We want to build a six-axis collaborative robot arm for vocational schools and college labs. We're a small specialist maker and sell through teaching-equipment dealers, about 500 a year. They do the repairs too, so a dealer must be able to swap one failed axis without rewiring the arm. Price it in the middle: well under a factory robot, but not a toy.

It should carry 3 kg at a 680 mm working radius, shoulder axis to tool axis, and repeat within 0.05 mm. Every axis should reach 150°/s. Base and wrist axes need 150° each way, the shoulder 100° and the elbow 130°. One teacher has to lift it, so 17 kg at most. It runs on a 24 V adapter, 450 W, with no separate control cabinet and no cables outside the arm. It needs two network and two USB ports, a display port, four inputs, four outputs and a two-channel emergency stop (category 1). At the tool we want a socket with 24 V and RS-485, and a hand-guiding button. If the power fails it must hold its load, and it should notice when it bumps into a student. Think dry classrooms, 10 to 35 °C, some dust.

Our bench plates have four M6 threads on a 106 mm circle, 64° and 137° to either side of the connector side, and two 5 mm pins on the same circle at 90°, standing 5 mm proud. Keep the foot inside a 135 mm circle. Grippers follow ISO 9409-1-50-4-M6. We have CNC lathes and mills, a saw, paint and an assembly room. Around us are sheet metal, welding, foundry, forging, moulding, rubber, extrusion, grinding, plating, printing and electronics firms, plus the usual drive and bearing suppliers.

## Design

**What 3 kg at 680 mm asks of each axis**

The payload alone puts 3 × 9.81 × 0.68 = 20 N m on the shoulder. I estimate that the arm's own weight brings this to 48 N m, with 23 at the elbow, 4 at the first wrist axis and 2 at the second. These figures need weighed links to confirm them. The base axis lifts nothing, but its bearing takes the shoulder's reaction as a tilting moment.

Repeating within 0.05 mm at 680 mm means 0.05/680 rad, or 15 arc seconds, at the shoulder. That number picks the gear.

**A gear without backlash**

A planetary gearbox with 3 arc minutes of play would let the tool wander 0.6 mm. Direct drive has no play, but a 70 × 14 mm frameless motor, which suits a 90 mm housing, gives 1 N m where 48 are needed. So every axis gets a 100:1 strain wave gear. At 180°/s the motor turns at 3000 rpm.

At 70% efficiency the shoulder motor gives 1 × 100 × 0.7 = 70 N m, for a rating of 64. The elbow's gives 35 for 31, and the wrist's 17.5 for 10. Lifting 48 N m at 180°/s takes 48 × 3.14 / 0.7 = 215 W plus the motor's losses, and the joint bus gives 24 × 15.5 = 372 W.

**Three joint sizes**

One size everywhere would be simplest to stock. But a shoulder joint weighs an estimated 3.2 kg and a wrist joint 1.0, so three big wrists would lift a 15 kg arm to about 21.6 kg. Six sizes would mean six sets of tools. I use the large joint for J1 and J2, a middle one for J3 and a small one for J4 to J6, all with one internal layout.

**An elbow that folds past the upper arm**

With both arm tubes in one plane, the upper one (radius 37, starting 56 mm from the elbow axis) and the forearm (radius 28, starting at 59) touch after a fold of 180 − 33 − 25, or about 122°. The brief wants 130°. So the joints sit side by side: the upper arm's plane lies 113 mm from the base axis, and the elbow brings the forearm back by 104 mm. The tubes then pass with 104 − 37 − 28 = 39 mm between them.

The lengths are 300 + 297 + 83 = 680 mm. The shoulder axis stands 200 mm above the bench, so at 120° the elbow housing still clears it by 200 − 150 − 38 = 12 mm.

**Keeping gear and motor in line**

A web across each housing holds the gear on one side and the motor on the other. A bearing carrier centres the circular spline and an output shaft centres the cup, each with 0.01 mm of play. Screws and slotted spring pins share the torque, while only the pilots locate.

A crossed roller bearing carries each output. Set 8% high and helped by the gear's friction, the shoulder's brake slips at 1.45 × 1.08 × 100 / 0.7 = 224 N m. The base bearing, with a 52 mm pitch circle, then sees 2 × 224 / 0.052 = 8.6 kN against its 10.6 kN rating; whether the gear bears that torque must be asked of its maker. The upper arm tube, Ø74 with a Ø65 bore, is stressed to only 224 N m / 16.1 cm³ = 14 MPa; its diameter is there for stiffness.

**Holding still without power**

A friction brake on the shoulder's output would need 48 N m. On the motor shaft, 0.48 is enough. When the power goes, a spring lifts a pin between the four points of a star gripped by friction washers. At the shoulder, 160 N × 2 faces × 0.3 × 15 mm gives 1.44 N m, three times the static load after the gear. The pin may wait up to a quarter turn of the motor, or 0.9° of the joint, and the washers then slip until the fall is braked. With the brake set 8% low, the joint can sink by 0.9 × 1.33 / (1.33 − 0.48) = 1.4°, or 17 mm at full reach from the shoulder alone.

**Wires through turning shafts**

No axis makes a full turn, so slip rings aren't needed. The harness runs through hollow shafts, lined to 11 mm in the large and elbow joints and 7 mm in the wrists. Power, CAN bus and the brake and gate supply go from board to board. Behind the elbow the harness is thinner and a 10 A fuse guards it. Each joint keeps the section in its shaft, whose free plug goes to the neighbouring board; a loose cord in the upper arm joins J2 and J3.

Each drive board reads the motor currents, from which the controller detects a collision, and two encoders. On the large and elbow boards an aluminium bridge leads the transistors' heat into the motor shield.

**The controller in the foot**

An 84 × 55 mm computer laid flat has a 100 mm diagonal, too long for the 94 mm room in the foot. So it stands upright on a finned heat sink, with the power board over the fins. The stack is 52 mm wide and slides out through a 55 × 86 mm bay behind the port plate. A 30 mm fan draws air between the fins and blows it out through slots in the wall.

Each stop channel has its own relay. The controller ramps down within 0.3 s; after 0.4 to 1.1 s the relays cut the joint power and the brake supply, whatever the controller does. A 1.5 ohm resistor takes the energy of braking.

**Castings, tubes and turned steel**

The year needs 1,000 shoulder, 500 elbow and 1,500 wrist housings. Milling one shoulder housing from solid starts with a 2.5 kg block, and pressure-casting dies are dear for these numbers. So housings, base and elbow bend are gravity die castings in A356, with the fits machined. The bend needs a sand core.

The arm tubes are turned from 6061, and the shafts and output flanges from 42CrMo4. Caps are moulded in PC-ABS with 0.75° of draft, and silicone bands cover the coupling screws. Gears, motors, bearings, solenoids, computer, fan and sockets are bought.

**Assembly and a dealer's repair**

Each joint is built, run in and calibrated on the bench. J1 goes into the base, the controller is plugged and slid in, and the rest is stacked outward: spigot into socket, dowel for the angle, radial screws, band. Caps go on last. To swap an axis, the dealer takes off caps and bands, pulls the plugs and undoes the couplings.

**Check against the brief**

- Payload and radius: met statically, 48 of 64 N m at J2. Full load, full reach and full acceleration don't go together; the controller flattens the ramps.
- Speed: met by the drives, 180°/s against 150.
- Angles: met, ±175° at base and wrist, ±120° at the shoulder and ±150° at the elbow, where 150°, 100° and 130° are wanted. The controller must bar some poses: with the wrist folded back, the tool flange can hit the forearm. There are no mechanical stops, so a joint freed by hand can overwind its harness; a stop at each output has yet to be designed.
- Repeatability, bump detection and stop times: to be tested.
- Mass: not shown yet. The 15 kg, of 17 allowed, is an estimate, to be confirmed on the scales.
- Foot: met, Ø120 inside the 135 mm circle, with the bench plate's holes.
- Supply, ports, stop terminals, tool socket and guiding button: met, with 24 V × 18 A = 432 W of 450, two network, two USB and one display port, four inputs, four outputs, two stop channels, and 24 V with RS-485 at the tool.
- Tool face: met in bolt circle, pin hole, Ø63 outside and centre recess. The recess is bored to Ø31.5 H7, since with a Ø20 one tools would have to centre on the outside. That leaves (50 − 31.5 − 6) / 2 = 6.25 mm of metal between recess and threads.
- Holding without power: the load is held at standstill, but only after up to 1.4° of sinking at each joint, which the buyer has yet to accept; catching a moving arm is to be tested. Taking off a cap to free a joint by hand would take too long if a student is pinned. So each cap has a 5 mm hole over the pin, closed by a red silicone plug. One pulls the plug and presses the pin with a 4 mm rod, which isn't in the model yet and must come with the arm, while someone holds the arm up. A guide moulded inside the cap leads the rod onto the pin.
- No outside cables: met. The wrist's 6.9 mm wire band has only 0.1 mm to spare in its liner, so its life in twist must be tested.
- Dust and temperature: to be tested. Seals and bands help, but I claim no sealing grade.
- Swapping an axis: met, no rewiring. The new axis needs its zero set, and for J1 the controller has to slide out first.
- Price: not costed. Quotes for 500 arms a year are needed before release.

design.py (build123d, millimetres) builds the pieces and their assembly, and ends with product, the parts list, where each made piece names the folder of its shop programs. Its other words: bodies: what moves as one, the first standing still; joins: how the copies of a body hold; joints: a tree, each at 0 in the pose drawn; couples: gears, screws, belts and cables; cables: drawn only; order: each copy with the way it comes from, and how far; show: about six seconds of the product at work; stands: false if it is held, hung or bolted down; mounted: what a wall, door or bench holds; yearly: how many are made in a year; spec: the ratings, loads, sizes and flows of such a product; drives: what moves each axis; tools: tool points with their payload. Part 1 of 3:

FILE: design.py
"""Six-axis collaborative arm for teaching: 3 kg payload, 680 mm radius, controller in the foot."""

import math
from collections import defaultdict
from dataclasses import dataclass
from functools import cache

from build123d import *


# ---------------------------------------------------------------- the arm

BASE_HEIGHT = 148
UPPER_ARM = 300  # J2 to J3
FOREARM = 297  # J3 to J4
TOOL_REACH = 72  # J5 to the flange's face
SEAM = 0.5  # gap between two links that turn on each other
RANGES = (175, 120, 150, 175, 175, 175)  # each way from the upright, stretched arm
POSE = (0, 37.6, -94, 55.5, -110, -7.5)
RATIO = 100
SPEED = 180  # degrees a second
PAYLOAD = 3

# ---------------------------------------------------------------- sizes that all joints share

RIM_SLOPE = 21  # the caps are cut off at this angle
RIM_GAP = 0.5  # clears the scatter of the cast rim
CAP_DRAFT = 0.75
CAP_FLOOR = 1.5  # under a screw's head
RELEASE_D, RELEASE_WALL, RELEASE_GAP = 5, 1, 1.2  # hole in the cap for a 4 mm rod that presses the brake pin; its guide's wall, and the guide's height over the solenoid, clear of the coil's leads
RELEASE_PLUG = (RELEASE_D, 1.8, 8, 1)  # shank and head; in a wrist the shank ends 0.6 over the raised pin
SLEEVE_DRAFT = 1.5
BRANCH_STEP = 0.4  # a branch is this much slimmer than its barrel
CROTCH = 1.2  # blend between barrel and branch
BAND_THICK = 1.4  # depth of its seat
BAND_STRETCH = 0.022  # a band is drawn as moulded, this share smaller than its seat; stretched on, it stands 0.7 to 1 proud
SLIP = 0.04  # play of spigots and pilots, on the diameter
BOND = 0.05  # glue line, on the diameter
BEARING_GRIP = 0.01  # k5 shaft seats
PILOT = 0.01  # play of the seats that centre the gear, on the diameter; circular spline and cup each have one, so they run true within 0.02
WAVE_GRIP = 0.02  # the wave generator is pressed on the rotor shaft; that grip alone holds ten times the motor's peak
HUB_PLAY = 0.03  # brake hub and encoder ring slide on the rotor shaft
SINK = 0.3  # radial screw heads lie this far under the band's seat
COIL_GAP = 1  # air round the end windings
MAGNET_OUT = 2  # the magnets stand out of the stack at both ends
AIR_GAP = 0.6
STATOR_LEDGE = 0.8
STATOR_KEY, STATOR_KEY_OUT, STATOR_KEY_PLAY = (3, 10), 0.1, 0.05  # a round key, its axis so far outside the stator
WEB_RELIEF = 0.5  # frees the rim of the flexspline
LIP = 1  # shoulder behind a rotor bearing
RACEWAY = 0.6  # in a rotor bearing's inner ring
SHIELD_PILOT = 1.2
SHAFT_PILOT = 3
SEAL_WIDE = 4
INNER_SEAL_WIDE, INNER_SEAL_LEDGE, INNER_SEAL_WALL, INNER_SEAL_GRIP = 5, 0.7, 1.5, 0.08  # in the wave generator's hub
TRACK_LENGTH, TRACK_CONE, TRACK_STOP = 6.2, (0.75, 2.2), 0.2  # the inner seal's sleeve, its 19 degree lead-in, and its shoulder on the output shaft
LINER_WALL, LINER_PLAY = 0.5, 0.1
SHAFT_GAP = 0.25  # between rotor shaft and output shaft
SHIM = 0.2  # picked from a set when the bearing is fitted
CLAMP_GAP = 0.3  # the bearing ring bears on the race, never on the carrier
RING_SKIRT, RING_SKIRT_PLAY = (1, 2), 0.02  # wall and length of the skirt that centres the ring on the carrier
RING_SCREW_WALL = 1.5  # between the ring's threads and the bearing's seat
DOWEL_PLAY = 0.2  # a dowel is tight in the spigot and only clocks the socket
WIRE_GAP, SLEEVE_WALL = 0.15, 0.45
GRIP_LIP, GRIP_TIGHT = 0.7, 0.2  # flanges of the grommet in a drive board, and its waist's oversize
NOTCH_CORNER = 3.2  # of the shield's notch for the harness
O_CORD, O_GROOVE_DEEP, O_GROOVE_WIDE = 1.5, 1.2, 2
SHAFT_FLAT, FLAT_PLAY = 0.6, 0.02  # the rotor shaft's flats drive the brake hub and the encoder ring, and back up the wave generator's press fit
SPLINE_BORE, SPLINE_SINK = 6, 3.1  # counterbores in the housing's web, as wide as the stator's seat lets the drill pass
SPLINE_THREAD = 9.5
SPLINE_PILOT = 2.5  # so deep the circular spline sits in the carrier
# Only pilots place the gear. Slotted spring pins in drilled holes share its torque with the screws, and give where two holes don't quite meet
SPLINE_PINS = 2  # through web and circular spline into the carrier
CUP_PIN, CUP_PIN_EDGE = (3, 10), 2.5  # in every second gap between the cup's screws, so far inside its boss
PIN_SINK = 0.2
DOWEL_ROOM = 0.8  # under a dowel's or pin's end
RING_SCREWS = 8
SHIELD_SCREWS = 6
POST_ANGLES = (45, 135, 225, 315)
BOARD_THICK = 1.6
PLUG_HEIGHT = 1.3  # wires enter the board's plugs this far above it
BRAKE_PLUG = (1, 8.5)  # its mouth, from the solenoid
PLUG_PITCH, MOTOR_PLUG_WIDE = 2, 18.4
TOOL_PLUG = 6.6  # mouths of the plugs at both ends of the tool's harness section, from the axis
BEND = 3.2  # bend radius of a wire, in diameters

# Pin brake and encoder rings; heights count from the shield's outer face
HUB_FLANGE = (0.3, 1)
FRICTION_THICK, STAR_THICK, PRESSURE_THICK, BRAKE_SHIM, SPRING_HIGH = 0.5, 1.2, 0.5, 0.4, 1
STAR_AT = HUB_FLANGE[1] + FRICTION_THICK
PRESSURE_AT = STAR_AT + STAR_THICK + FRICTION_THICK
BRAKE_SHIM_AT = PRESSURE_AT + PRESSURE_THICK
SPRING_AT = BRAKE_SHIM_AT + BRAKE_SHIM
MAGNET_AT = SPRING_AT + SPRING_HIGH
HUB_END = MAGNET_AT - 0.4  # lets the encoder ring be pushed down for its circlip
HUB_FLATS_AT = PRESSURE_AT - 0.4  # leaves the pressure washer room to follow wear
MAGNET_GAP, MAGNET_TRACK = 1.5, 1.25  # from both rings to the drive board; width of the motor's track, whose chip lies over its inner edge
MOTOR_MAGNET_THICK, OUTPUT_MAGNET_THICK = 1, 0.8  # the magnet on each ring's top face; the rest is steel
OUTPUT_RING_THICK, OUTPUT_RING_HUB = 1.4, (0.6, 3.5)  # its hub: beyond the output shaft, and length
STAR_POINTS, STAR_POINT_WIDE, STAR_PLAY = 4, 5, 0.3  # even at 3000 rpm a gap takes 3.2 ms to pass, in which the pin goes right in
PIN_D, PIN_COLLAR, PIN_STROKE, PIN_NOSE = 3, 7, 1.5, 4.5
PIN_SPRING = 0.5  # newtons
PIN_CORE, PIN_BUTTON = (5, 7.5, 10.8), 0.5  # the armature's diameter and ends, and the stem over the can, with the brake released
PIN_BUSH = (4.5, 3)
CAN_D, CAN_SEAT, CAN_TOP = 10, 0.5, 13.6
FOOT_THICK, FOOT_WIDE = 2, 4.6
FOOT_HOLES = ((-1.5, -7.5), (-1.5, 7.5))  # from the solenoid's pin

# Heat bridge under a large drive board's transistors; its faces count from the joint's axis
TRANSISTOR_ROW, TRANSISTOR_PITCH, TRANSISTOR_HIGH = 20.7, 5.9, 1
BRIDGE_LENGTH, BRIDGE_NOSE, BRIDGE_FOOT, BRIDGE_BACK = 35, 18.7, 22.8, 30.3
BRIDGE_RELIEF = 3.8  # the star passes under the nose
BRIDGE_SCREW = 18
PAD_THICK, PAD_SQUEEZE = 1, 0.2

# Metric screws: pitch, clearance hole, cap head. Cap screws are class 12.9; all but those of the caps take medium thread locker.
PITCH = {2: 0.4, 2.5: 0.45, 3: 0.5, 4: 0.7, 5: 0.8, 6: 1, 8: 0.5}
CLEAR = {2: 2.4, 2.5: 2.9, 3: 3.4, 4: 4.5, 5: 5.5, 6: 6.6}
HEAD = {2: 3.8, 2.5: 4.5, 3: 5.5, 4: 7, 5: 8.5}
KEY = {2: 1.5, 2.5: 2, 3: 2.5, 4: 3, 5: 4}
SUNK_HEAD = 2.24  # ISO 10642, times the thread


@dataclass(frozen=True)
class Kit:
    """What joints share behind the motor: shafts, bearings, brake, encoder rings and drive board."""

    name: str
    tube: float  # output shaft, outside
    passage: float  # the liner in its bore, outside
    journal: float  # rotor shaft in its bearings
    shoulder: float
    bearing: tuple  # number, outside, width, inner ring's outside
    circlip: tuple  # groove, thickness, lug, back, hole, grams
    brake_seat: float
    brake_disc: float
    brake_flats: float
    magnet_d: float
    magnet_back: float  # the encoder ring's steel back, between spring and circlip
    inner_seal: tuple  # track, outside
    pin_radius: float
    shield_thick: float
    screw: float  # shield, standoffs, board and cap
    shield_screw: int
    short_screw: int
    stud: float
    flats: float
    board_radius: float
    standoff: float  # shield to drive board
    standoff_radius: float
    standoff_turn: float  # to each side of the y axis
    board_notch: float  # radius at which the harness notch begins
    bus_ways: int
    row: float  # the harness's wires, nested side by side in a band as thick as `wire`
    edge_plug: float  # mouths of the harness plugs and of the motor plug, from the axis
    centre_plug: float  # far enough for the outer wires to fan out to it in bends of three diameters
    motor_plug: float
    edge_plug_aside: float
    motor_plugs: int  # side by side, three twin leads to each
    lead_radius: float  # where the motor's leads rise
    lead_notch: float  # where their notch in the board begins
    lead_pitch: float
    lead_arch: float  # over the plug's level
    lead: float
    wire: float

    plug_span = property(lambda kit: (kit.bus_ways - 1) * PLUG_PITCH)  # over its outer ways; the plug is 4 wider and 2 thick
    lead_slot = property(lambda kit: math.ceil(2 * (kit.lead + 1)) / 2)
    lead_row = property(lambda kit: 3 * kit.motor_plugs * kit.lead_pitch - kit.lead)
    lead_room = property(lambda kit: kit.lead_row + kit.lead_slot + 1)
    magnet_top = property(lambda kit: kit.standoff - MAGNET_GAP)
    clip_at = property(lambda kit: MAGNET_AT + kit.magnet_back)
    rotor_end = property(lambda kit: kit.magnet_top - OUTPUT_RING_THICK - 0.3)
    tube_step = property(lambda kit: kit.magnet_top - OUTPUT_RING_HUB[1])


LARGE = Kit("Large", tube=14, passage=12, journal=20, shoulder=23.5, bearing=(6804, 32, 7, 23.8), circlip=(19, 1.2, 4, 2.6, 2, 1.3),
            brake_seat=25, brake_disc=35, brake_flats=24, magnet_d=36, magnet_back=1.2, inner_seal=(16, 30), pin_radius=24,
            shield_thick=5, screw=2.5, shield_screw=10, short_screw=6, stud=4, flats=5,
            board_radius=34, standoff=12, standoff_radius=30.5, standoff_turn=25, board_notch=25, bus_ways=10, row=7.5, edge_plug=23.5, centre_plug=13, motor_plug=19, edge_plug_aside=3.1,
            motor_plugs=2, lead_radius=26.7, lead_notch=25, lead_pitch=2.8, lead_arch=2, lead=1.4, wire=2.4)
SMALL = Kit("Small", tube=10, passage=8, journal=15, shoulder=17.6, bearing=(6802, 24, 5, 17.9), circlip=(14.3, 1, 3.6, 2.2, 1.7, 0.7),
            brake_seat=18, brake_disc=25, brake_flats=17, magnet_d=28, magnet_back=0.8, inner_seal=(12, 24), pin_radius=20,
            shield_thick=3, screw=2, shield_screw=8, short_screw=5, stud=3, flats=4,
            board_radius=27.8, standoff=11, standoff_radius=24.8, standoff_turn=22.5, board_notch=21.5, bus_ways=8, row=6.9, edge_plug=20, centre_plug=11, motor_plug=17.5, edge_plug_aside=0,
            motor_plugs=1, lead_radius=22.8, lead_notch=19.5, lead_pitch=2.8, lead_arch=0, lead=1.4, wire=1.8)


@dataclass(frozen=True)
class Size:
    """One size of joint. Its frame: z along the axis from the output to the cap, x along the branch."""

    name: str
    kit: Kit
    outlet: Kit  # the kit whose harness runs through this joint's shaft
    # outside
    radius: float
    front: float
    rear: float
    branch: float
    band: float
    rim: float
    crown: float
    cap_wall: float
    post: tuple  # radius, length
    # socket and spigot under the band
    socket: float
    hollow: float
    radial: tuple  # count, thread, length
    dowel: tuple  # diameter, length
    pocket: float  # floor of the cable pocket, from the axis
    window: tuple  # height, width, corner; the harness goes through it with its plug on
    flange_web: float
    # output bearing
    carrier: float
    roller: tuple  # bore, outside, width, pitch circle, roller, kN, grams outer, grams inner
    ring_thick: float
    ring_screw: tuple  # thread, length
    ring_torque: float  # N m for these screws, crosswise in two rounds
    seal: tuple  # shaft, outside
    disc: tuple  # diameter, thickness
    # strain wave set
    gear: int
    spline: tuple  # outside, width, screw circle, screws, their length
    spline_pin: tuple  # diameter, length
    cup_length: float
    boss: tuple  # outside, bore, thickness
    cup_screws: tuple  # circle, count, thread, length
    washer_thick: float
    gear_grams: tuple  # circular spline, flexspline, wave generator
    torque: tuple  # lasting, peak
    # frameless motor
    web: float
    motor: tuple  # outside, stack, length, stator bore, rotor bore, bare rim
    motor_torque: float
    motor_grams: tuple  # wound stack, end windings, rotor
    spring: tuple  # strip, free height, newtons
    slip: float  # N m at the star, set within 8% by the brake's shim

    z_bearing = property(lambda j: j.ring_thick - j.front)
    z_disc = property(lambda j: j.z_bearing + j.roller[2])
    z_cup = property(lambda j: j.z_disc + j.disc[1])
    z_spline = property(lambda j: j.z_cup + j.cup_length)
    z_rotor_start = property(lambda j: j.z_spline - j.kit.circlip[1] - 1.6)
    z_inner_seal = property(lambda j: j.z_rotor_start - 0.3)
    z_track = property(lambda j: j.z_inner_seal - 0.3 - TRACK_LENGTH)
    z_cup_pin = property(lambda j: j.z_cup + j.boss[2] - PIN_SINK - CUP_PIN[1])
    z_spline_pin = property(lambda j: j.z_floor - PIN_SINK - j.spline_pin[1])
    z_web = property(lambda j: j.z_spline + j.spline[1])
    z_front_bearing = property(lambda j: j.z_web + WEB_RELIEF + LIP)
    z_floor = property(lambda j: j.z_web + j.web)
    z_stack = property(lambda j: j.z_floor + COIL_GAP + (j.motor[2] - j.motor[1]) / 2)
    z_coil_top = property(lambda j: j.z_floor + COIL_GAP + j.motor[2])
    z_shield = property(lambda j: j.z_coil_top + 2 * COIL_GAP)
    z_deck = property(lambda j: j.z_shield + j.kit.shield_thick)
    z_rear_bearing = property(lambda j: j.z_deck - LIP - j.kit.bearing[2])
    z_plug = property(lambda j: j.z_deck + j.kit.standoff + BOARD_THICK + PLUG_HEIGHT)
    z_mouth = property(lambda j: -j.front - SEAM)
    z_window = property(lambda j: j.z_stack + j.motor[1] + 0.5 + j.window[0] / 2)
    z_top = property(lambda j: j.rim + j.radius * math.tan(math.radians(RIM_SLOPE)))
    z_collar = property(lambda j: j.z_disc - SHAFT_PILOT - LINER_WALL)
    pitch_d = property(lambda j: 2.54 * j.gear)
    cup_room = property(lambda j: round(j.pitch_d / 2 + 1, 1))
    sleeve = property(lambda j: j.radius - j.cap_wall - 0.4)
    seat = property(lambda j: j.radius - BAND_THICK)
    shield_circle = property(lambda j: round((j.motor[0] / 2 + j.sleeve) / 2 - 0.1, 1))
    ring_circle = property(lambda j: (j.roller[1] + j.ring_screw[0]) / 2 + RING_SCREW_WALL)
    ring_pilot = property(lambda j: j.carrier / 2 - RING_SKIRT[0])
    dowel_radius = property(lambda j: (j.socket + j.hollow) / 4)
    step = property(lambda j: j.front + SEAM)


SHOULDER = Size("Shoulder", LARGE, LARGE, radius=45, front=51.5, rear=64, branch=61, band=13, rim=30, crown=12, cap_wall=2, post=(39, 15),
                socket=78, hollow=62, radial=(12, 4, 10), dowel=(3, 8), pocket=44.5, window=(10, 27, 3.2), flange_web=4,
                carrier=80, roller=(40, 65, 10, 52, 3.8, 10.6, 92.7, 67.3), ring_thick=5, ring_screw=(3, 8), ring_torque=1, seal=(50, 58), disc=(49, 2.5),
                gear=20, spline=(70, 7.5, 62, 12, 20), spline_pin=(4, 20), cup_length=21.3, boss=(32, 16, 4), cup_screws=(24, 8, 5, 16), washer_thick=2, gear_grams=(130, 56, 85), torque=(64, 107),
                web=8.5, motor=(70, 14, 24, 51, 40, 2), motor_torque=1, motor_grams=(145, 103, 92), spring=(0.5, 2.5, 160), slip=1.45)
ELBOW = Size("Elbow", LARGE, SMALL, radius=38, front=45.5, rear=56, branch=56, band=11, rim=25.5, crown=10, cap_wall=2, post=(32, 15),
             socket=66, hollow=54, radial=(10, 3, 8), dowel=(3, 8), pocket=37.5, window=(7.6, 25, 2.7), flange_web=3.5,
             carrier=68, roller=(30, 55, 10, 42.1, 3.8, 8.36, 70.7, 49.3), ring_thick=4.5, ring_screw=(2.5, 8), ring_torque=0.6, seal=(40, 47), disc=(39, 2),
             gear=17, spline=(60, 6.5, 54, 12, 20), spline_pin=(3, 20), cup_length=21.4, boss=(29.5, 15, 3.5), cup_screws=(22, 8, 4, 16), washer_thick=2, gear_grams=(75, 30, 51), torque=(31, 70),
             web=8.5, motor=(60, 10, 19, 43, 33, 1.8), motor_torque=0.5, motor_grams=(67.9, 70, 53.6), spring=(0.4, 2.5, 80), slip=0.72)
WRIST = Size("Wrist", SMALL, SMALL, radius=31, front=39.5, rear=45, branch=43, band=10, rim=21.5, crown=8, cap_wall=1.6, post=(25.5, 13),
             socket=52, hollow=42, radial=(8, 3, 8), dowel=(2, 6), pocket=29.5, window=(5.8, 21, 2.2), flange_web=3,
             carrier=54, roller=(25, 41, 8, 32.7, 3, 3.83, 29, 21), ring_thick=4.5, ring_screw=(2, 6), ring_torque=0.3, seal=(30, 37), disc=(31, 2),
             gear=14, spline=(50, 6, 44, 6, 16), spline_pin=(3, 16), cup_length=18.5, boss=(23.5, 11, 3), cup_screws=(18, 6, 4, 12), washer_thick=1.5, gear_grams=(45, 18, 32), torque=(10, 36),
             web=5.5, motor=(50, 8, 16, 35, 26, 1.6), motor_torque=0.25, motor_grams=(39.6, 43, 32.5), spring=(0.3, 2, 40), slip=0.26)
JOINTS = (SHOULDER, SHOULDER, ELBOW, WRIST, WRIST, WRIST)

# ---------------------------------------------------------------- links

UPPER_TUBE_D, UPPER_COLLAR = 74, 5.5
UPPER_TUBE_WIDE_BORE, UPPER_TUBE_WIDE_LENGTH = 65, 120
FORE_TUBE_D, FORE_COLLAR = 56, 2
TUBE_RELIEF = 0.3  # a tube seats on its collar alone: its spigot ends this far short of the socket's floor
BEND_DROP, BEND_REACH = 58, 59  # the elbow bend's mouths, from where their axes cross
BEND_OUTSIDE = (37.6, 37.8, 37.4, 36.2, 34.3, 32.2, 30.6)  # radii, every 15 degrees
BEND_INSIDE = (26, 28.5, 30, 29.5, 27.5, 24, 20)
UPPER_TUBE_LENGTH = UPPER_ARM - SHOULDER.branch - ELBOW.branch
FORE_TUBE_LENGTH = FOREARM - BEND_REACH - WRIST.branch

# ---------------------------------------------------------------- base

FOOT_RADIUS, CONE_MIDDLE, CONE_TOP, NECK_BLEND = 60, (54, 54), (45.3, 108), 30
BASE_DRAFT = 1.5
BLOCK_FACE, BLOCK_HALF, BLOCK_TOP, BLOCK_EDGE = 47, 33, 107, 1.5
BOLT_RADIUS, BOLT_ANGLES, BOLT_SEAT, SCOOP_RADIUS, BOLT_BOSS = 53, (64, 137, 223, 296), 12, 6.3, 10.5
SCOOP_BEHIND = 5.6  # from a bolt's axis to the back of its scoop
BREATHER_ANGLE, BREATHER_HEIGHTS, BREATHER_D = 200, (34, 80), 3
LOCATOR_ANGLES, LOCATOR = (90, 270), (5, 6)
ROOM_FOOT, ROOM_NECK, ROOM_ROOF = 47, (39, 112), (30, 128)
ROOM_FRONT = 40
COVER_RADIUS, COVER_FLAT, COVER_NOTCH, COVER_CORNER, COVER_THICK = 54.5, 43.5, 6, 3.2, 2
COVER_SCREW_RADIUS, COVER_SCREW_ANGLES = 50.5, (40, 115, 180, 245, 320)
PLATE_WIDE, PLATE_HIGH, PLATE_THICK, PLATE_CORNER, PLATE_MIDDLE = 60, 102, 2, 4.5, 53.5
PLATE_SCREWS = [(y, z) for y in (-24, 24) for z in (-47, 47)]
PLATE_PLAY = 0.2
BAY_WIDE, BAY_HIGH, BAY_CORNER, BAY_DEEP = 55, 86, 4.5, 20  # the window that the controller slides through
BAY_NOTCH = (38, 6.5)  # in its top: the plugged harness passes with 9 over the socket's mouth
SINK_DEEP, SINK_HIGH, SINK_THICK, SINK_WEB, SINK_FACE = 58, 84, 10, 4, -3  # heat sink between computer and power board; y of the computer's face
SINK_FINS, SINK_FIN_THICK = (6.1, 9.8, 13.5, 17.2, 20.9, 24.6, 31.4), 1.2  # to each side of the middle; the widest lane takes the computer's screws
SINK_RIBS = (3, 34.5)  # solid for screws: up to the first, and from the second on
SINK_EDGE_SCREWS = (-38, 0, 38)
# Air comes in through the port plate, runs between the fins and under the power board, and a fan blows it out at the back
AIR_SLOT, AIR_SLOTS = (28, 3.5), [(y, z) for y in (3.2, 8.7) for z in (-19, 19)]
FAN_ANGLE, FAN_RADIUS, FAN_HEIGHT, FAN_LEAN = 100, 38, 76, 4  # its flat in the wall
FAN_SIDE, FAN_DEEP, FAN_BORE, FAN_HUB, FAN_STRUT, FAN_BLADES = 30, 10, 27.6, 16, 1.8, 7
FAN_HOLE, FAN_SCREWS = 3.2, [(x, y) for x in (-12, 12) for y in (-12, 12)]
FAN_SCREW, FAN_SCREW_HEAD = (3.9, 13), (7.4, 3.2)
FAN_SCREW_CLEAR, FAN_SCREW_SINK, FAN_SCREW_SEAT, FAN_WALL = 4.2, 8, 5, 14  # seat and the wall's greatest thickness, from the flat
VENT_WIDE, VENT_PITCH, VENT_LENGTHS = 4, 5.5, (13, 21, 28, 21, 13)
COMPUTER_DEEP, COMPUTER_SPREADER = 55, 6
COMPUTER_SCREWS = [(u, v) for u in (14, 48) for v in (-28, 28)]
POWER_DEEP, POWER_STANDOFF = 58, 5
POWER_SCREWS = [(u, v) for u in (20, 54) for v in (-38, 38)]
POWER_BUS_PLUG, POWER_REAR_PLUGS = (37, 40), {"computer": (56.5, 16), "resistor": (56.5, -14)}
POWER_FAN_PLUG = (28.5, -15)
# Ports: height above the plate's middle, length, width
COMPUTER_PORTS = {"usb": (29, 14.5, 15), "lan 1": (9.5, 16, 13.5), "lan 2": (-10, 16, 13.5), "display": (-30, 15, 6)}
INLET, INLET_OUT = (5, 32, 12), 6
INLET_PINS, INLET_PIN_HOLE = [(7, INLET[0] + side * 3.4) for side in (1, -1)], 3.2
TERMINAL, TERMINAL_OUT, TERMINAL_WAYS, TERMINAL_PITCH = (-27, 26, 13), 3, 7, 3.5
ANTENNA_AT, ANTENNA_D = (20, 33), 9
SERVICE_LOOP = (-24, 101.2, 121)  # y and two heights: slack that lets the controller slide out to be unplugged
RESISTOR = (54, 42, 6)  # on the bottom cover
RESISTOR_SCREWS = [(x, y) for x in (-22.5, 22.5) for y in (-17, 17)]

# ---------------------------------------------------------------- tool end

TOOL_D = 63
TOOL_CIRCLE, TOOL_THREAD, TOOL_PIN, TOOL_RECESS = 50, (6, 8), (6, 6), (31.5, 5)  # the recess is bored to H7
TOOL_LENGTH = TOOL_REACH - WRIST.step
TOOL_ROOM, TOOL_FLOOR = 30, 7
TOOL_PORT_AT, SOCKET_ANGLE, BUTTON_ANGLE, TOOL_PORT_FLAT, TOOL_PORT_SEAT = 12, 22.5, 67.5, 30.5, 14
TOOL_BOARD_RADIUS, TOOL_BOARD_SCREWS = 20.5, ((17.7, 0), (-17.7, 0))
TOOL_PLUGS, UPRIGHT_PLUG = {SOCKET_ANGLE: 9, BUTTON_ANGLE: -2}, 4.3  # under the board, along each port's line; their height
TOOL_LOOP, TOOL_LOOP_HIGH = (7.7, 286, 6), 4.7  # radius, angle and corners of the harness's slack over the board; its height over the board's seat

UP = (Align.CENTER, Align.CENTER, Align.MIN)
DOWN = (Align.CENTER, Align.CENTER, Align.MAX)


# ---------------------------------------------------------------- sketches and holes


def tan(degrees):
    return math.tan(math.radians(degrees))


def polar(radius, degrees):
    return radius * math.cos(math.radians(degrees)), radius * math.sin(math.radians(degrees))


def circle_of(radius, count, start=0):
    return [polar(radius, start + 360 * k / count) for k in range(count)]


def row_of(count, pitch):
    return [(k - (count - 1) / 2) * pitch for k in range(count)]


def outline(corners):
    """The points of a turned outline. A corner is (radius, z), or (radius, z, chamfer)."""
    points = []
    for k, (r, z, *size) in enumerate(corners):
        if not size:
            points.append((r, z))
            continue
        for other in (corners[k - 1], corners[(k + 1) % len(corners)]):
            share = size[0] / math.dist((r, z), other[:2])
            points.append((r + (other[0] - r) * share, z + (other[1] - z) * share))
    return points


def section(corners):
    """Half the section of a round piece, to be revolved about z."""
    with BuildSketch(Plane.XZ) as half:
        with BuildLine():
            Polyline(*outline(corners), close=True)
        make_face()
    return half.sketch


def ring_section(bore, outside, low, high, edge=0):
    broken = (edge,) if edge else ()
    return section([(bore / 2, low, *broken), (outside / 2, low, *broken), (outside / 2, high, *broken), (bore / 2, high, *broken)])


def keyed_bore(kit, play, z):
    """The bore of what is driven by a flat of the rotor shaft."""
    with BuildSketch(Plane.XY.offset(z)) as bore:
        Circle((kit.journal + BEARING_GRIP + play) / 2)
        split(bisect_by=Plane.YZ.offset(kit.journal / 2 - SHAFT_FLAT + FLAT_PLAY), keep=Keep.BOTTOM)
    return bore.sketch


@dataclass(frozen=True)
class Drilled:
    """A hole from its mouth along a direction. Threads are drawn at their major diameter."""

    at: tuple
    along: tuple
    d: float
    depth: float
    thread: float = 0
    thread_depth: float = 0
    countersink: float = 0
    reamed: bool = False


def tapped(at, along, thread, deep, through=False):
    pitch = PITCH[thread]
    return Drilled(at, along, round(thread - pitch, 2), deep + (2.5 if through else 3) * pitch, thread, deep + 2 * pitch * through)


def drill(holes):
    """Cuts these holes into the part that is being built."""
    tools = []
    for hole in holes:
        r = hole.d / 2
        wide = max(r, hole.thread / 2)
        mouth = max(wide, hole.countersink / 2)
        edge = [(0, -0.5), (mouth, -0.5), *([(mouth, 0), (wide, mouth - wide)] if hole.countersink else [])]
        edge += [(wide, hole.thread_depth), (r, hole.thread_depth)] if hole.thread else []
        edge += [(r, hole.depth), (0, hole.depth + 0.6 * r)]
        tool = Solid.revolve(Face(Wire.make_polygon([(x, 0, z) for x, z in edge])), 360, Axis.Z)
        tools.append(tool.moved(Plane(hole.at, z_dir=hole.along).location))
    add(tools, mode=Mode.SUBTRACT)


def moved(holes, frame):
    """The same holes, given in that frame."""
    return [Drilled(**{**vars(h), "at": tuple(point(frame, *h.at)), "along": tuple(way(frame, *h.along))}) for h in holes]


def point(frame, x=0, y=0, z=0):
    return (frame * Pos(x, y, z)).position


def way(frame, x=0, y=0, z=1):
    return (point(frame, x, y, z) - frame.position).normalized()


# ---------------------------------------------------------------- socket and spigot
# Both share a frame: the origin in the socket's mouth, z out of it, x toward the dowel that clocks them.


def radial_angles(j):
    return [(k + 0.5) * 360 / j.radial[0] for k in range(j.radial[0])]


def dowel_hole(j, tight, relief=0):
    return Drilled((j.dowel_radius, 0, relief - j.band), (0, 0, 1 if tight else -1), j.dowel[0] + (0 if tight else DOWEL_PLAY), j.dowel[1] / 2 + DOWEL_ROOM, reamed=tight)


def socket_holes(j):
    thread = j.radial[1]
    wall = j.seat - j.socket / 2
    return [*(Drilled((*polar(j.seat, a), -j.band / 2), (*polar(-1, a), 0), CLEAR[thread], wall + 1, countersink=round(SUNK_HEAD * thread + 2 * SINK, 2))
              for a in radial_angles(j)), dowel_hole(j, False)]


def spigot_holes(j, relief=0):
    wall = (j.socket - j.hollow) / 2
    return [*(tapped((*polar((j.socket - SLIP) / 2, a), -j.band / 2), (*polar(-1, a), 0), j.radial[1], wall, through=True) for a in radial_angles(j)), dowel_hole(j, True, relief)]


def socket_cuts(j):
    """The socket's bore with its lead-in, and the band's seat round it."""
    r = j.socket / 2
    with BuildPart() as cuts:
        revolve(section([(0, -j.band), (r, -j.band), (r, -0.4), (r + 0.4, 0), (r + 0.4, 1), (0, 1)]), Axis.Z)
        revolve(ring_section(2 * j.seat, 2 * j.radius + 2, -j.band, 1), Axis.Z)
    return cuts.part


def branch_frame(j):
    return Plane((j.branch, 0, 0), x_dir=(0, 0, -1), z_dir=(1, 0, 0)).location


@cache
def make_band(j):
    bore = round(j.seat * (1 - BAND_STRETCH), 1)
    with BuildPart() as band:
        revolve(section([(bore, -j.band), (j.radius, -j.band, 0.3), (j.radius, -0.1, 0.3), (bore, -0.1)]), Axis.Z)
    return band.part


# ---------------------------------------------------------------- housing and cap


def rim_plane(j, lift=0):
    return Plane((0, 0, j.rim + lift), z_dir=(-tan(RIM_SLOPE), 0, 1))


def housing_skin(j, stock=0):
    """Barrel and branch up to the slanted rim, and the sleeve that carries the motor on under the cap."""
    with BuildPart() as skin:
        with Locations((0, 0, -j.front - stock)):
            Cylinder(j.radius, j.front + stock + j.rear, align=UP, rotation=(0, 0, 180))
        with BuildSketch(Plane.YZ):
            Circle(j.radius - BRANCH_STEP)
        extrude(amount=j.branch + stock)
        fillet(skin.edges().filter_by(GeomType.BSPLINE), CROTCH)
        split(bisect_by=rim_plane(j), keep=Keep.BOTTOM)
        low, high = 2 * j.rim - j.z_top - 1, j.z_shield + stock
        revolve(section([(0, low), (j.sleeve, low), (j.sleeve - (high - low) * tan(SLEEVE_DRAFT), high), (0, high)]), Axis.Z)
    return skin.part


def gear_bores(j):
    """From the front face inward: radius, floor, lead-in."""
    return [(j.carrier / 2, j.z_spline + SPLINE_PILOT + 0.5, 0.8), ((j.spline[0] + PILOT) / 2, j.z_web, 0.3), (j.cup_room, j.z_web + WEB_RELIEF, 0)]


def motor_bores(j):
    """From the rim inward: radius, floor, lead-in."""
    stator = (j.motor[0] + SLIP) / 2
    return [(j.sleeve, j.z_shield, 0), (stator, j.z_stack, 0.3), (j.motor[0] / 2 - STATOR_LEDGE, j.z_floor, 0),
            (j.kit.bearing[1] / 2, j.z_front_bearing, 0.3), (j.kit.bearing[1] / 2 - 1.3, j.z_web, 0)]


def stepped(bores, mouth):
    """The section of the room that stepped bores leave."""
    corners, inward = [(0, mouth)], math.copysign(1, bores[0][1] - mouth)
    for radius, floor, lead in bores:
        corners += [(radius + lead, mouth), (radius, mouth + inward * lead)] if lead else [(radius, mouth)]
        corners.append((radius, floor))
        mouth = floor
    return section([*corners, (0, mouth)])


def spline_screws(j):
    return circle_of(j.spline[2] / 2, j.spline[3], 180 / j.spline[3])


def spline_pins(j):
    return circle_of(j.spline[2] / 2, SPLINE_PINS)


def shield_screws(j):
    return circle_of(j.shield_circle, SHIELD_SCREWS, 30)


def stator_key(j):
    """The key's lower end."""
    return -j.motor[0] / 2 - STATOR_KEY_OUT, 0, j.z_stack + j.motor[1] - STATOR_KEY[1] - 0.1


def stator_key_hole(j):
    x, y, z = stator_key(j)
    return Drilled((x, y, j.z_shield), (0, 0, -1), STATOR_KEY[0] + STATOR_KEY_PLAY, j.z_shield - z)


def window_floor(j):
    return j.motor[0] / 2 - 3


def window_sketch(j):
    high, wide, corner = j.window
    with BuildSketch() as window:
        with Locations((0, j.z_window)):
            RectangleRounded(wide, high, corner)
    return window.sketch


def housing_holes(j):
    screw = j.kit.screw
    return [*(Drilled((x, y, j.z_floor - SPLINE_SINK), (0, 0, -1), CLEAR[3], j.web - SPLINE_SINK + 0.5) for x, y in spline_screws(j)),
            *(tapped((x, y, j.z_shield), (0, 0, -1), screw, j.kit.shield_screw - j.kit.shield_thick + 1) for x, y in shield_screws(j)),
            *(Drilled((x, y, j.z_floor), (0, 0, -1), j.spline_pin[0], j.web + 0.5) for x, y in spline_pins(j)),
            *moved(socket_holes(j), branch_frame(j))]


@cache
def make_housing(j):
    with BuildPart() as housing:
        add(housing_skin(j))
        revolve(stepped(gear_bores(j), -j.front), Axis.Z, mode=Mode.SUBTRACT)
        revolve(stepped(motor_bores(j), j.z_top + 1), Axis.Z, mode=Mode.SUBTRACT)
        with Locations([(x, y, j.z_floor - SPLINE_SINK) for x, y in spline_screws(j)]):
            Cylinder(SPLINE_BORE / 2, j.z_stack - j.z_floor + SPLINE_SINK + 1, align=UP, mode=Mode.SUBTRACT)
        add(branch_frame(j) * socket_cuts(j), mode=Mode.SUBTRACT)
        with BuildSketch(Plane.YZ.offset(j.pocket)):  # the harness turns here
            Circle(j.hollow / 2)
        extrude(amount=j.band, mode=Mode.SUBTRACT)
        with BuildSketch(Plane.YZ.offset(window_floor(j))):  # and passes behind the stator
            add(window_sketch(j))
        extrude(amount=j.branch - j.band + 1 - window_floor(j), mode=Mode.SUBTRACT)
        drill([*housing_holes(j), stator_key_hole(j)])
    return housing.part


def cap_dome(j, wall=0):
    """The cap's outside, or with a wall the room in it, before the rim is cut."""
    low = 2 * j.rim - j.z_top
    with BuildPart() as dome:
        with BuildSketch(Plane.XZ) as half:
            with BuildLine():
                Polyline((0, low - 1), (j.radius - wall, low - 1), (j.radius - wall - (j.rear - low) * tan(CAP_DRAFT), j.rear - wall), (0, j.rear - wall), close=True)
            make_face()
            fillet(half.vertices().group_by(Axis.Y)[-1].sort_by(Axis.X)[-1], j.crown - wall)
        revolve(axis=Axis.Z)
    return dome.part


def cap_posts(j):
    return [(*polar(j.post[0], a), j.z_deck + j.post[1]) for a in POST_ANGLES]


def scallops(j, half, z):
    """Four drafted slots from that height up, each from a cap screw out through the crown."""
    with BuildPart() as slots:
        with BuildSketch(Plane.XY.offset(z)):
            with PolarLocations(j.post[0] + j.crown / 2, len(POST_ANGLES), POST_ANGLES[0]):
                SlotCenterToCenter(j.crown, 2 * half)
        extrude(amount=j.rear + 1 - z, taper=-2 * CAP_DRAFT)
    return slots.part


def release_guide(j, wall=0):
    """The drafted hole over the brake pin, out through the cap; or with a wall the guide round it."""
    low, r = j.z_deck + CAN_TOP + RELEASE_GAP, RELEASE_D / 2 + wall
    with BuildPart() as guide:
        with Locations((-j.kit.pin_radius, 0, low)):
            Cone(r - (j.rear - low) * tan(CAP_DRAFT), r, j.rear - low, align=UP)
    return guide.part


def cap_room(j):
    with BuildPart() as room:
        add(cap_dome(j, j.cap_wall))
        add(scallops(j, HEAD[j.kit.screw] / 2 + 0.75 * j.cap_wall + 0.3, j.z_deck + j.post[1]), mode=Mode.SUBTRACT)
        add(release_guide(j, RELEASE_WALL), mode=Mode.SUBTRACT)
    return room.part


def cap_pockets(j):
    """Recesses and holes of the four screws, and the hole over the brake pin."""
    shank = CLEAR[j.kit.screw] / 2
    with BuildPart() as pockets:
        add(scallops(j, HEAD[j.kit.screw] / 2 + 0.3, j.z_deck + j.post[1] + CAP_FLOOR))
        add(release_guide(j))
        with Locations(cap_posts(j)):
            Cone(shank, shank + 0.03, CAP_FLOOR, align=UP)
    return pockets.part


@cache
def make_cap(j):
    with BuildPart() as cap:
        add(cap_dome(j))
        add(cap_room(j), mode=Mode.SUBTRACT)
        add(cap_pockets(j), mode=Mode.SUBTRACT)
        split(bisect_by=rim_plane(j, RIM_GAP), keep=Keep.TOP)
    return cap.part


# ---------------------------------------------------------------- output side of a joint


def ring_screws(j):
    return circle_of(j.ring_circle, RING_SCREWS, 180 / RING_SCREWS)


def cup_screws(j):
    return circle_of(j.cup_screws[0] / 2, j.cup_screws[1])


def cup_pins(j):
    return circle_of(j.boss[0] / 2 - CUP_PIN_EDGE, j.cup_screws[1] // 2, 180 / j.cup_screws[1])


def ring_grip(j):
    """What is left of the bearing ring under a screw's head."""
    return j.ring_thick - j.ring_screw[0] - 0.1


def carrier_outline(j):
    r, seat, mouth = (j.carrier - SLIP) / 2, j.roller[1] / 2, j.z_bearing + CLAMP_GAP
    pilot, end = (j.spline[0] + PILOT) / 2, j.z_spline + SPLINE_PILOT
    nose, step = j.ring_pilot - RING_SKIRT_PLAY / 2, mouth + RING_SKIRT[1] + 0.1
    return [(seat, mouth, 0.3), (nose, mouth, 0.3), (nose, step), (r, step, 0.2), (r, end, 0.8), (pilot, end, 0.3), (pilot, j.z_spline),
            (j.cup_room, j.z_spline), (j.cup_room, j.z_disc), (seat, j.z_disc)]


def carrier_groove(j):
    return (j.carrier / 2 - O_GROOVE_DEEP, j.z_spline - 15, j.z_spline - 15 + O_GROOVE_WIDE)


def carrier_holes(j):
    """The pins' holes are deep enough to drive the pins on, clear of the web, when the gear is to come out."""
    thread, length = j.ring_screw
    return [*(tapped((x, y, j.z_bearing + CLAMP_GAP), (0, 0, 1), thread, round(length - ring_grip(j) + 2 * PITCH[thread], 1)) for x, y in ring_screws(j)),
            *(tapped((x, y, j.z_spline), (0, 0, -1), 3, SPLINE_THREAD) for x, y in spline_screws(j)),
            *(Drilled((x, y, j.z_spline), (0, 0, -1), j.spline_pin[0], j.z_spline - j.z_spline_pin + j.web + DOWEL_ROOM) for x, y in spline_pins(j))]


@cache
def make_carrier(j):
    """Centres the circular spline on the crossed roller bearing. One ring of screws draws both against the housing's web."""
    root, low, high = carrier_groove(j)
    with BuildPart() as carrier:
        revolve(section(carrier_outline(j)), Axis.Z)
        revolve(ring_section(2 * root, j.carrier + 2, low, high), Axis.Z, mode=Mode.SUBTRACT)
        drill(carrier_holes(j))
    return carrier.part


def bearing_ring_outline(j):
    r, bore, hem = j.carrier / 2 - 0.05, j.seal[1] / 2, j.z_bearing + RING_SKIRT[1]
    return [(bore, -j.front, 0.3), (r, -j.front, 0.3), (r, hem, 0.3), (j.ring_pilot, hem, 0.3), (j.ring_pilot, j.z_bearing), (bore, j.z_bearing, 0.3)]


def ring_counterbore(j):
    return round(HEAD[j.ring_screw[0]] + 0.4, 1)


@cache
def make_bearing_ring(j):
    """Presses the split outer ring shut and holds the lip seal. Its skirt centres it on the carrier, so that it follows that into the housing."""
    with BuildPart() as ring:
        revolve(section(bearing_ring_outline(j)), Axis.Z)
        with Locations(Plane((0, 0, -j.front), z_dir=(0, 0, -1), x_dir=(1, 0, 0))):
            with Locations(ring_screws(j)):
                CounterBoreHole(CLEAR[j.ring_screw[0]] / 2, ring_counterbore(j) / 2, j.ring_thick - ring_grip(j))
    return ring.part


def flange_outline(j):
    spigot, end, web = (j.socket - SLIP) / 2, j.z_mouth - j.band, j.z_mouth - j.flange_web
    seat, land, bore = j.roller[0] / 2, j.seal[0] / 2, j.boss[1] / 2  # the bearing and the output shaft are transition fits, js5 and H6
    shoulder, ledge, throat = j.z_bearing - SHIM, j.z_collar - LINER_WALL - LINER_PLAY, (j.kit.passage + LINER_PLAY) / 2 + LINER_WALL
    return [(j.hollow / 2, end, 0.3), (spigot, end, 0.5), (spigot, j.z_mouth, 0.3), (land, j.z_mouth), (land, shoulder, 0.5), (seat, shoulder),
            (seat, j.z_disc, 0.4), (bore, j.z_disc, 0.4), (bore, ledge), (throat, ledge), (throat, web, 1), (j.hollow / 2, web)]


def flange_holes(j):
    _, _, thread, length = j.cup_screws
    reach = length - j.washer_thick - j.boss[2] - j.disc[1]
    return [*(tapped((x, y, j.z_disc), (0, 0, -1), thread, reach + 2 * PITCH[thread]) for x, y in cup_screws(j)),
            *(Drilled((x, y, j.z_disc), (0, 0, -1), CUP_PIN[0], j.z_disc - j.z_cup_pin + DOWEL_ROOM) for x, y in cup_pins(j)),
            *moved(spigot_holes(j), Pos(0, 0, j.z_mouth))]


@cache
def make_output_flange(j):
    with BuildPart() as flange:
        revolve(section(flange_outline(j)), Axis.Z)
        drill(flange_holes(j))
    return flange.part


def magnet_seat(kit):
    return round(kit.tube - 0.4, 1)


def output_shaft_outline(j):
    kit, spigot, pilot, disc = j.kit, j.boss[1] / 2, (j.boss[1] - PILOT) / 2, j.disc[0] / 2
    start, boss, step, end = j.z_disc - SHAFT_PILOT, j.z_cup + j.boss[2] - 0.3, j.z_deck + kit.tube_step, j.z_deck + kit.magnet_top
    seat, bore, stop = (magnet_seat(kit) - BOND) / 2, (kit.passage + LINER_PLAY) / 2, kit.tube / 2 + TRACK_STOP
    return [(bore, start, 0.3), (spigot, start, 0.3), (spigot, j.z_disc), (disc, j.z_disc, 0.2), (disc, j.z_cup, 0.2), (pilot, j.z_cup), (pilot, boss - 0.3),
            (stop, boss), (stop, j.z_track), (kit.tube / 2, j.z_track), (kit.tube / 2, step), (seat, step), (seat, end, 0.15), (bore, end, 0.2)]


def output_shaft_holes(j):
    return [*(Drilled((x, y, j.z_disc), (0, 0, 1), CLEAR[j.cup_screws[2]], j.disc[1] + 0.5) for x, y in cup_screws(j)),
            *(Drilled((x, y, j.z_disc), (0, 0, 1), CUP_PIN[0], j.disc[1] + 0.5) for x, y in cup_pins(j))]


@cache
def make_output_shaft(j):
    """Clamps the inner ring, centres the cup, shields the harness from the rotor, and carries the inner seal's sleeve and the output encoder's ring."""
    with BuildPart() as shaft:
        revolve(section(output_shaft_outline(j)), Axis.Z)
        drill(output_shaft_holes(j))
    return shaft.part


def seal_sleeve_outline(kit):
    bore, track, (rise, run) = (kit.tube + BOND) / 2, kit.inner_seal[0] / 2, TRACK_CONE
    return [(bore, 0, 0.1), (track, 0, 0.2), (track, TRACK_LENGTH - run), (track - rise, TRACK_LENGTH), (bore, TRACK_LENGTH)]


@cache
def make_seal_sleeve(kit):
    """The inner seal's hard, bright track. The output shaft passes the lip without touching it, and the lip rides up the cone in the last 4 mm."""
    with BuildPart() as sleeve:
        revolve(section(seal_sleeve_outline(kit)), Axis.Z)
    return sleeve.part


@cache
def make_cup_washer(j):
    with BuildPart() as washer:
        with BuildSketch():
            Circle(j.boss[0] / 2 + 1.5)
            Circle(j.kit.tube / 2 + TRACK_STOP + 0.15, mode=Mode.SUBTRACT)
            with Locations(cup_screws(j)):
                Circle(CLEAR[j.cup_screws[2]] / 2, mode=Mode.SUBTRACT)
        extrude(amount=j.washer_thick)
    return washer.part


# ---------------------------------------------------------------- motor side of a joint


def rotor_shaft_outline(j):
    kit = j.kit
    journal, shoulder, bore = (kit.journal + BEARING_GRIP) / 2, kit.shoulder / 2, kit.tube / 2 + SHAFT_GAP
    seat, collar = (j.motor[4] - 0.03) / 2, j.motor[4] / 2 + 1.5
    bearing, magnets = j.z_front_bearing + kit.bearing[2], (j.z_stack - MAGNET_OUT, j.z_stack + j.motor[1] + MAGNET_OUT)
    end, recess, floor = j.z_deck + kit.rotor_end, bore + OUTPUT_RING_HUB[0], j.z_deck + kit.tube_step - 0.3
    return [(bore, j.z_rotor_start, 0.3), (journal, j.z_rotor_start, 0.4), (journal, bearing), (shoulder, bearing), (shoulder, bearing + 0.7),
            (collar, bearing + 0.7, 0.3), (collar, magnets[0]), (seat, magnets[0]), (seat, magnets[1], 0.4), (shoulder, magnets[1]), (shoulder, j.z_rear_bearing),
            (journal, j.z_rear_bearing), (journal, end, 0.3), (recess, end, 0.2), (recess, floor), (bore, floor)]


def circlip_grooves(j):
    """Before the wave generator, and behind the brake."""
    groove, thick, *_ = j.kit.circlip
    behind = j.z_deck + j.kit.clip_at + thick
    return [(groove / 2, z - thick - 0.1, z) for z in (j.z_spline, behind)]

def shaft_flats(j):
    """Where each begins, and the end of the shaft that it runs to."""
    return [(j.z_web, j.z_rotor_start), (j.z_deck - LIP - 0.2, j.z_deck + j.kit.rotor_end)]


@cache
def make_rotor_shaft(j):
    with BuildPart() as shaft:
        revolve(section(rotor_shaft_outline(j)), Axis.Z)
        for root, low, high in circlip_grooves(j):
            revolve(ring_section(2 * root, j.kit.journal + 2, low, high), Axis.Z, mode=Mode.SUBTRACT)
        for begins, end in shaft_flats(j):
            with Locations((j.kit.journal / 2 - SHAFT_FLAT, 0, (begins + end) / 2)):
                Box(2, j.kit.journal, abs(end - begins), align=(Align.MIN, Align.CENTER, Align.CENTER), mode=Mode.SUBTRACT)
    return shaft.part


def stator_ring_outline(j):
    r, low, high = j.motor[0] / 2, j.z_stack + j.motor[1], j.z_shield - SHIELD_PILOT
    bore = r - j.motor[5] + 0.4
    return [(bore, low, 0.2), (r, low, 0.3), (r, high, 0.3), (bore, high, 0.2)]


@cache
def make_stator_ring(j):
    """Through it the shield's screws clamp the stator's bare rim on the housing's ledge; it is faced 0.05 longer than the measured room.
    The stator is keyed, lies in heat-conducting paste and lifts out, which frees the gear's screws."""
    with BuildPart() as ring:
        revolve(section(stator_ring_outline(j)), Axis.Z)
    return ring.part


def shield_outline(j):
    seat, boss, pilot, rim = j.kit.bearing[1] / 2, j.kit.bearing[1] / 2 + 2.5, j.motor[0] / 2, j.sleeve - 0.3
    low = j.z_shield - SHIELD_PILOT
    return [(seat, j.z_rear_bearing, 0.3), (boss, j.z_rear_bearing, 0.3), (boss, low), (pilot, low, 0.3), (pilot, j.z_shield), (rim, j.z_shield), (rim, j.z_deck, 0.2),
            (seat - 1.3, j.z_deck), (seat - 1.3, j.z_deck - LIP + SHIM), (seat, j.z_deck - LIP + SHIM)]


def solenoid_screws(kit):
    return [(x - kit.pin_radius, y) for x, y in FOOT_HOLES]


def standoffs(kit):
    """Where the drive board is screwed down; the last two flank the motor's leads."""
    return [polar(kit.standoff_radius, a + side * kit.standoff_turn) for a in (90, 270) for side in (-1, 1)]


def shield_notch(j):
    """Lets the harness and its plug out over the rim."""
    with BuildSketch() as notch:
        with Locations((window_floor(j) - 1.5, 0)):
            RectangleRounded(j.radius / 2, j.window[1], NOTCH_CORNER, align=(Align.MIN, Align.CENTER))
    return notch.sketch


def shield_holes(j):
    kit, deep = j.kit, j.kit.shield_thick + SHIELD_PILOT
    return [*(Drilled((x, y, j.z_deck), (0, 0, -1), CLEAR[kit.screw], deep) for x, y in shield_screws(j)),
            *(tapped((x, y, j.z_deck), (0, 0, -1), kit.screw, deep, through=True) for x, y, *_ in cap_posts(j) + standoffs(kit)),
            *(tapped((x, y, j.z_deck), (0, 0, -1), 2, deep, through=True) for x, y in solenoid_screws(kit))]


def pin_bush_hole(j):
    return Drilled((-j.kit.pin_radius, 0, j.z_deck), (0, 0, -1), PIN_BUSH[0], j.kit.shield_thick + SHIELD_PILOT + 1, reamed=True)


@cache
def make_shield(j):
    with BuildPart() as shield:
        revolve(section(shield_outline(j)), Axis.Z)
        with BuildSketch(Plane.XY.offset(j.z_deck)):
            add(shield_notch(j))
            with Locations((0, -j.kit.lead_radius)):  # for the motor's leads
                SlotCenterToCenter(j.kit.lead_row, j.kit.lead_slot)
        extrude(amount=j.z_rear_bearing - j.z_deck, mode=Mode.SUBTRACT)
        with Locations(pin_bush_hole(j).at):  # the solenoid's seat takes the star's blow off its screws
            Cylinder((CAN_D + SLIP) / 2, CAN_SEAT, align=DOWN, mode=Mode.SUBTRACT)
        drill([*shield_holes(j), pin_bush_hole(j)])
    return shield.part


def brake_hub_outline(kit):
    """As turned, before the bore is broached."""
    bore, nose, disc, seat = kit.journal / 2 - SHAFT_FLAT, kit.shoulder / 2, kit.brake_disc / 2, (kit.brake_seat - 0.1) / 2
    return [(bore, -LIP, SHAFT_FLAT + 0.3), (nose, -LIP), (nose, HUB_FLANGE[0]), (disc, HUB_FLANGE[0]), (disc, HUB_FLANGE[1]), (seat, HUB_FLANGE[1]), (seat, HUB_END, 0.3), (bore, HUB_END)]


@cache
def make_brake_hub(kit):
    """Slides on the rotor shaft's flat. The spring grips the star against its flange and holds it down on the bearing's inner ring."""
    with BuildPart() as hub:
        revolve(section(brake_hub_outline(kit)), Axis.Z)
        extrude(keyed_bore(kit, HUB_PLAY, -LIP), HUB_END + LIP, mode=Mode.SUBTRACT)
        with BuildSketch(Plane.XY.offset(HUB_FLATS_AT)):
            Circle(kit.brake_seat / 2 + 1)
            Rectangle(kit.brake_flats, kit.brake_disc, mode=Mode.SUBTRACT)
        extrude(amount=HUB_END - HUB_FLATS_AT, mode=Mode.SUBTRACT)
    return hub.part


@cache
def make_pressure_washer(kit):
    """Slides on the hub's two flats, so that both friction faces carry torque."""
    with BuildPart() as washer:
        Cylinder(kit.brake_disc / 2, PRESSURE_THICK, align=UP)
        with BuildSketch():
            Circle(kit.brake_seat / 2 + 0.1)
            Rectangle(kit.brake_flats + 0.2, kit.brake_disc, mode=Mode.INTERSECT)
        extrude(amount=PRESSURE_THICK, mode=Mode.SUBTRACT)
    return washer.part


@cache
def make_friction_washer(kit):
    with BuildPart() as washer:
        revolve(ring_section(kit.brake_seat + 0.4, kit.brake_disc, 0, FRICTION_THICK), Axis.Z)
    return washer.part


@cache
def make_brake_star(kit):
    root, tip = kit.pin_radius - CAN_D / 2 - STAR_PLAY, kit.pin_radius - PIN_D / 2 - STAR_PLAY
    with BuildPart() as star:
        with BuildSketch() as flat:
            Circle(root)
            with PolarLocations(tip, STAR_POINTS, 180 / STAR_POINTS):
                Rectangle(2 * (tip - root) + 2, STAR_POINT_WIDE)
            Circle(tip, mode=Mode.INTERSECT)
            fillet(flat.vertices(), 0.8)
            Circle(kit.brake_seat / 2 + 0.1, mode=Mode.SUBTRACT)
        extrude(amount=STAR_THICK)
    return star.part


def grommet_square(kit, more=0):
    """The hole for that harness's grommet, which keeps it from turning; or that outline grown all round."""
    with BuildSketch() as square:
        RectangleRounded(kit.tube + 2 * more, kit.tube + 2 * more, round(kit.tube / 3) + more)
    return square.sketch


def drive_board_sketch(j):
    """Notched for the harness, the solenoid, the motor's leads and the cap's posts."""
    kit = j.kit
    with BuildSketch() as flat:
        Circle(kit.board_radius)
        for angle, begins, wide in ((0, kit.board_notch, kit.plug_span - 1), (270, kit.lead_notch, kit.lead_room)):
            with PolarLocations(begins + 10, 1, angle):
                RectangleRounded(20, wide, 1.5, mode=Mode.SUBTRACT)
        with Locations((-kit.pin_radius - 10, 0)):
            SlotCenterToCenter(20, CAN_D + 1.4, mode=Mode.SUBTRACT)
        with PolarLocations(min(size.post[0] for size in JOINTS if size.kit == kit) + 5, len(POST_ANGLES), POST_ANGLES[0]):
            SlotCenterToCenter(10, kit.flats + 1.8, mode=Mode.SUBTRACT)
        add(grommet_square(j.outlet), mode=Mode.SUBTRACT)
    return flat.sketch


@cache
def make_drive_board(j):
    with BuildPart() as board:
        extrude(drive_board_sketch(j), BOARD_THICK)
        with Locations(standoffs(j.kit)):
            Cylinder(j.kit.screw / 2 + 0.1, BOARD_THICK, align=UP, mode=Mode.SUBTRACT)
    return board.part


def bridge_profile():
    """The heat bridge's section, as (y, z)."""
    land, step = LARGE.standoff - TRANSISTOR_HIGH - PAD_THICK + PAD_SQUEEZE, LARGE.lead_notch
    return [(-BRIDGE_NOSE, land), (-step, land), (-step, LARGE.standoff), (-BRIDGE_BACK, LARGE.standoff), (-BRIDGE_BACK, 0), (-BRIDGE_FOOT, 0),
            (-BRIDGE_FOOT, BRIDGE_RELIEF), (-BRIDGE_NOSE, BRIDGE_RELIEF)]


def bridge_notch():
    """For the motor's leads and one of the shield's screws."""
    with BuildSketch() as flat:
        with Locations((0, 0.2 - LARGE.lead_notch)):
            RectangleRounded(LARGE.lead_room + 1, 12, 2.2, align=(Align.CENTER, Align.MAX))
    return flat.sketch


def bridge_holes():
    return [Drilled((x, y, LARGE.standoff), (0, 0, -1), CLEAR[LARGE.screw], LARGE.standoff + 0.3) for x, y in standoffs(LARGE)[2:]]


@cache
def make_heat_bridge():
    """Carries one side of a large drive board, and leads the heat of its six transistors to the shield and the housing."""
    with BuildPart() as bridge:
        with BuildSketch(Plane.YZ):
            Polygon(*bridge_profile(), align=None)
        extrude(amount=BRIDGE_LENGTH / 2, both=True)
        extrude(bridge_notch(), LARGE.standoff, mode=Mode.SUBTRACT)
        drill(bridge_holes())
    return bridge.part


@cache
def make_thermal_pad():
    (nose, land), (step, _), *_ = bridge_profile()
    with BuildPart() as pad:
        with Locations((0, nose, land)):
            Box(BRIDGE_LENGTH, math.floor(nose - step), PAD_THICK, align=(Align.CENTER, Align.MAX, Align.MIN))
    return pad.part


@cache
def make_board_grommet(kit):
    """Snaps into the drive board's square hole. Its curved channel grips the harness, so that the twist in the shaft stops short of the plug."""
    lip, bend, level = kit.tube / 2 + GRIP_LIP, BEND * kit.wire, BOARD_THICK + PLUG_HEIGHT
    with BuildPart() as grommet:
        extrude(grommet_square(kit, GRIP_LIP), -GRIP_LIP)
        chamfer(grommet.edges().group_by(Axis.Z)[0], 0.4)
        extrude(grommet_square(kit, GRIP_TIGHT / 2), BOARD_THICK)
        with BuildSketch(Plane.XY.offset(BOARD_THICK)):
            add(grommet_square(kit, GRIP_LIP))
        extrude(amount=GRIP_LIP)
        with BuildSketch(Plane.YZ):
            with Locations((bend, level - bend)):
                Circle(bend + kit.wire / 2)
                Circle(bend - kit.wire / 2, mode=Mode.SUBTRACT)
            with Locations((bend / 2, BOARD_THICK)):
                Rectangle(lip, level, align=Align.MIN)
        extrude(amount=kit.row / 2, both=True, mode=Mode.SUBTRACT)
    return grommet.part


# ---------------------------------------------------------------- arm tubes and elbow bend


def tube_end(j, tube_d, collar):
    """An arm tube's outside from the spigot's end to the plain tube."""
    r, outer, tube = (j.socket - SLIP) / 2, j.radius - BRANCH_STEP, tube_d / 2
    step = outer - tube
    back = [(outer, collar, 1.5), (tube, collar, 2)] if step > 4 else [(outer, collar - step / 2), (tube, collar + step / 2)]
    return [(r, TUBE_RELIEF - j.band, 0.5), (r, 0), (outer, 0), *back]


def far_end(corners, length):
    return [(r, length - z, *edge) for r, z, *edge in reversed(corners)]


def upper_tube_outline():
    wide, narrow, step = UPPER_TUBE_WIDE_BORE / 2, ELBOW.hollow / 2, UPPER_TUBE_WIDE_LENGTH - SHOULDER.band
    return [(wide, TUBE_RELIEF - SHOULDER.band, 0.3), *tube_end(SHOULDER, UPPER_TUBE_D, UPPER_COLLAR), *far_end(tube_end(ELBOW, UPPER_TUBE_D, FORE_COLLAR), UPPER_TUBE_LENGTH),
            (narrow, UPPER_TUBE_LENGTH + ELBOW.band - TUBE_RELIEF, 0.3), (narrow, step), (wide, step - wide + narrow)]


UPPER_TUBE_END = Pos(0, 0, UPPER_TUBE_LENGTH) * Rot(180, 0, 0)
FORE_TUBE_END = Pos(0, 0, FORE_TUBE_LENGTH) * Rot(0, 180, 0)
BEND_END = Plane((-BEND_REACH, 0, -BEND_DROP), x_dir=(0, 0, -1), z_dir=(-1, 0, 0)).location


def upper_tube_holes():
    return spigot_holes(SHOULDER, TUBE_RELIEF) + moved(spigot_holes(ELBOW, TUBE_RELIEF), UPPER_TUBE_END)


@cache
def make_upper_arm_tube():
    with BuildPart() as tube:
        revolve(section(upper_tube_outline()), Axis.Z)
        drill(upper_tube_holes())
    return tube.part


def fore_tube_outline():
    end = [(WRIST.hollow / 2, TUBE_RELIEF - WRIST.band, 0.3), *tube_end(WRIST, FORE_TUBE_D, FORE_COLLAR)]
    return end + far_end(end, FORE_TUBE_LENGTH)


def fore_tube_holes():
    return spigot_holes(WRIST, TUBE_RELIEF) + moved(spigot_holes(WRIST, TUBE_RELIEF), FORE_TUBE_END)


@cache
def make_forearm_tube():
    with BuildPart() as tube:
        revolve(section(fore_tube_outline()), Axis.Z)
        drill(fore_tube_holes())
    return tube.part


def bend_station(degrees):
    """A plane across the elbow bend, so far round from the J3 end."""
    cos, sin = polar(1, degrees)
    return Plane(((WRIST.band - BEND_REACH) * (1 - cos), 0, -ELBOW.band + (ELBOW.band - BEND_DROP) * sin), x_dir=(-cos, 0, sin), z_dir=(-sin, 0, -cos))


def bend_body(radii, beyond):
    """A body through the bend's sections, which runs on straight to `beyond` past both mouths."""
    with BuildPart() as body:
        for k, radius in enumerate(radii):
            with BuildSketch(bend_station(90 * k / (len(radii) - 1))):
                Circle(radius)
        loft()
        with Locations(bend_station(0)):
            Cylinder(radii[0], ELBOW.band + beyond, align=DOWN)
        with Locations(bend_station(90)):
            Cylinder(radii[-1], WRIST.band + beyond, align=UP)
    return body.part


def bend_holes():
    return socket_holes(ELBOW) + moved(socket_holes(WRIST), BEND_END)


@cache
def make_elbow_bend():
    with BuildPart() as bend:
        add(bend_body(BEND_OUTSIDE, 0))
        add(bend_body(BEND_INSIDE, 1), mode=Mode.SUBTRACT)
        add([socket_cuts(ELBOW), BEND_END * socket_cuts(WRIST)], mode=Mode.SUBTRACT)
        drill(bend_holes())
    return bend.part


# ---------------------------------------------------------------- base and controller

BASE_SOCKET = Pos(0, 0, BASE_HEIGHT)
PLATE = Plane((BLOCK_FACE - PLATE_THICK, 0, PLATE_MIDDLE), x_dir=(0, 1, 0), z_dir=(1, 0, 0)).location
SINK_FRAME = Plane((BLOCK_FACE - PLATE_THICK, SINK_FACE, PLATE_MIDDLE), x_dir=(-1, 0, 0), z_dir=(0, 1, 0)).location  # x inward from the plate, y up
POWER_BOARD = SINK_FRAME * Pos(0, 0, SINK_THICK + POWER_STANDOFF)
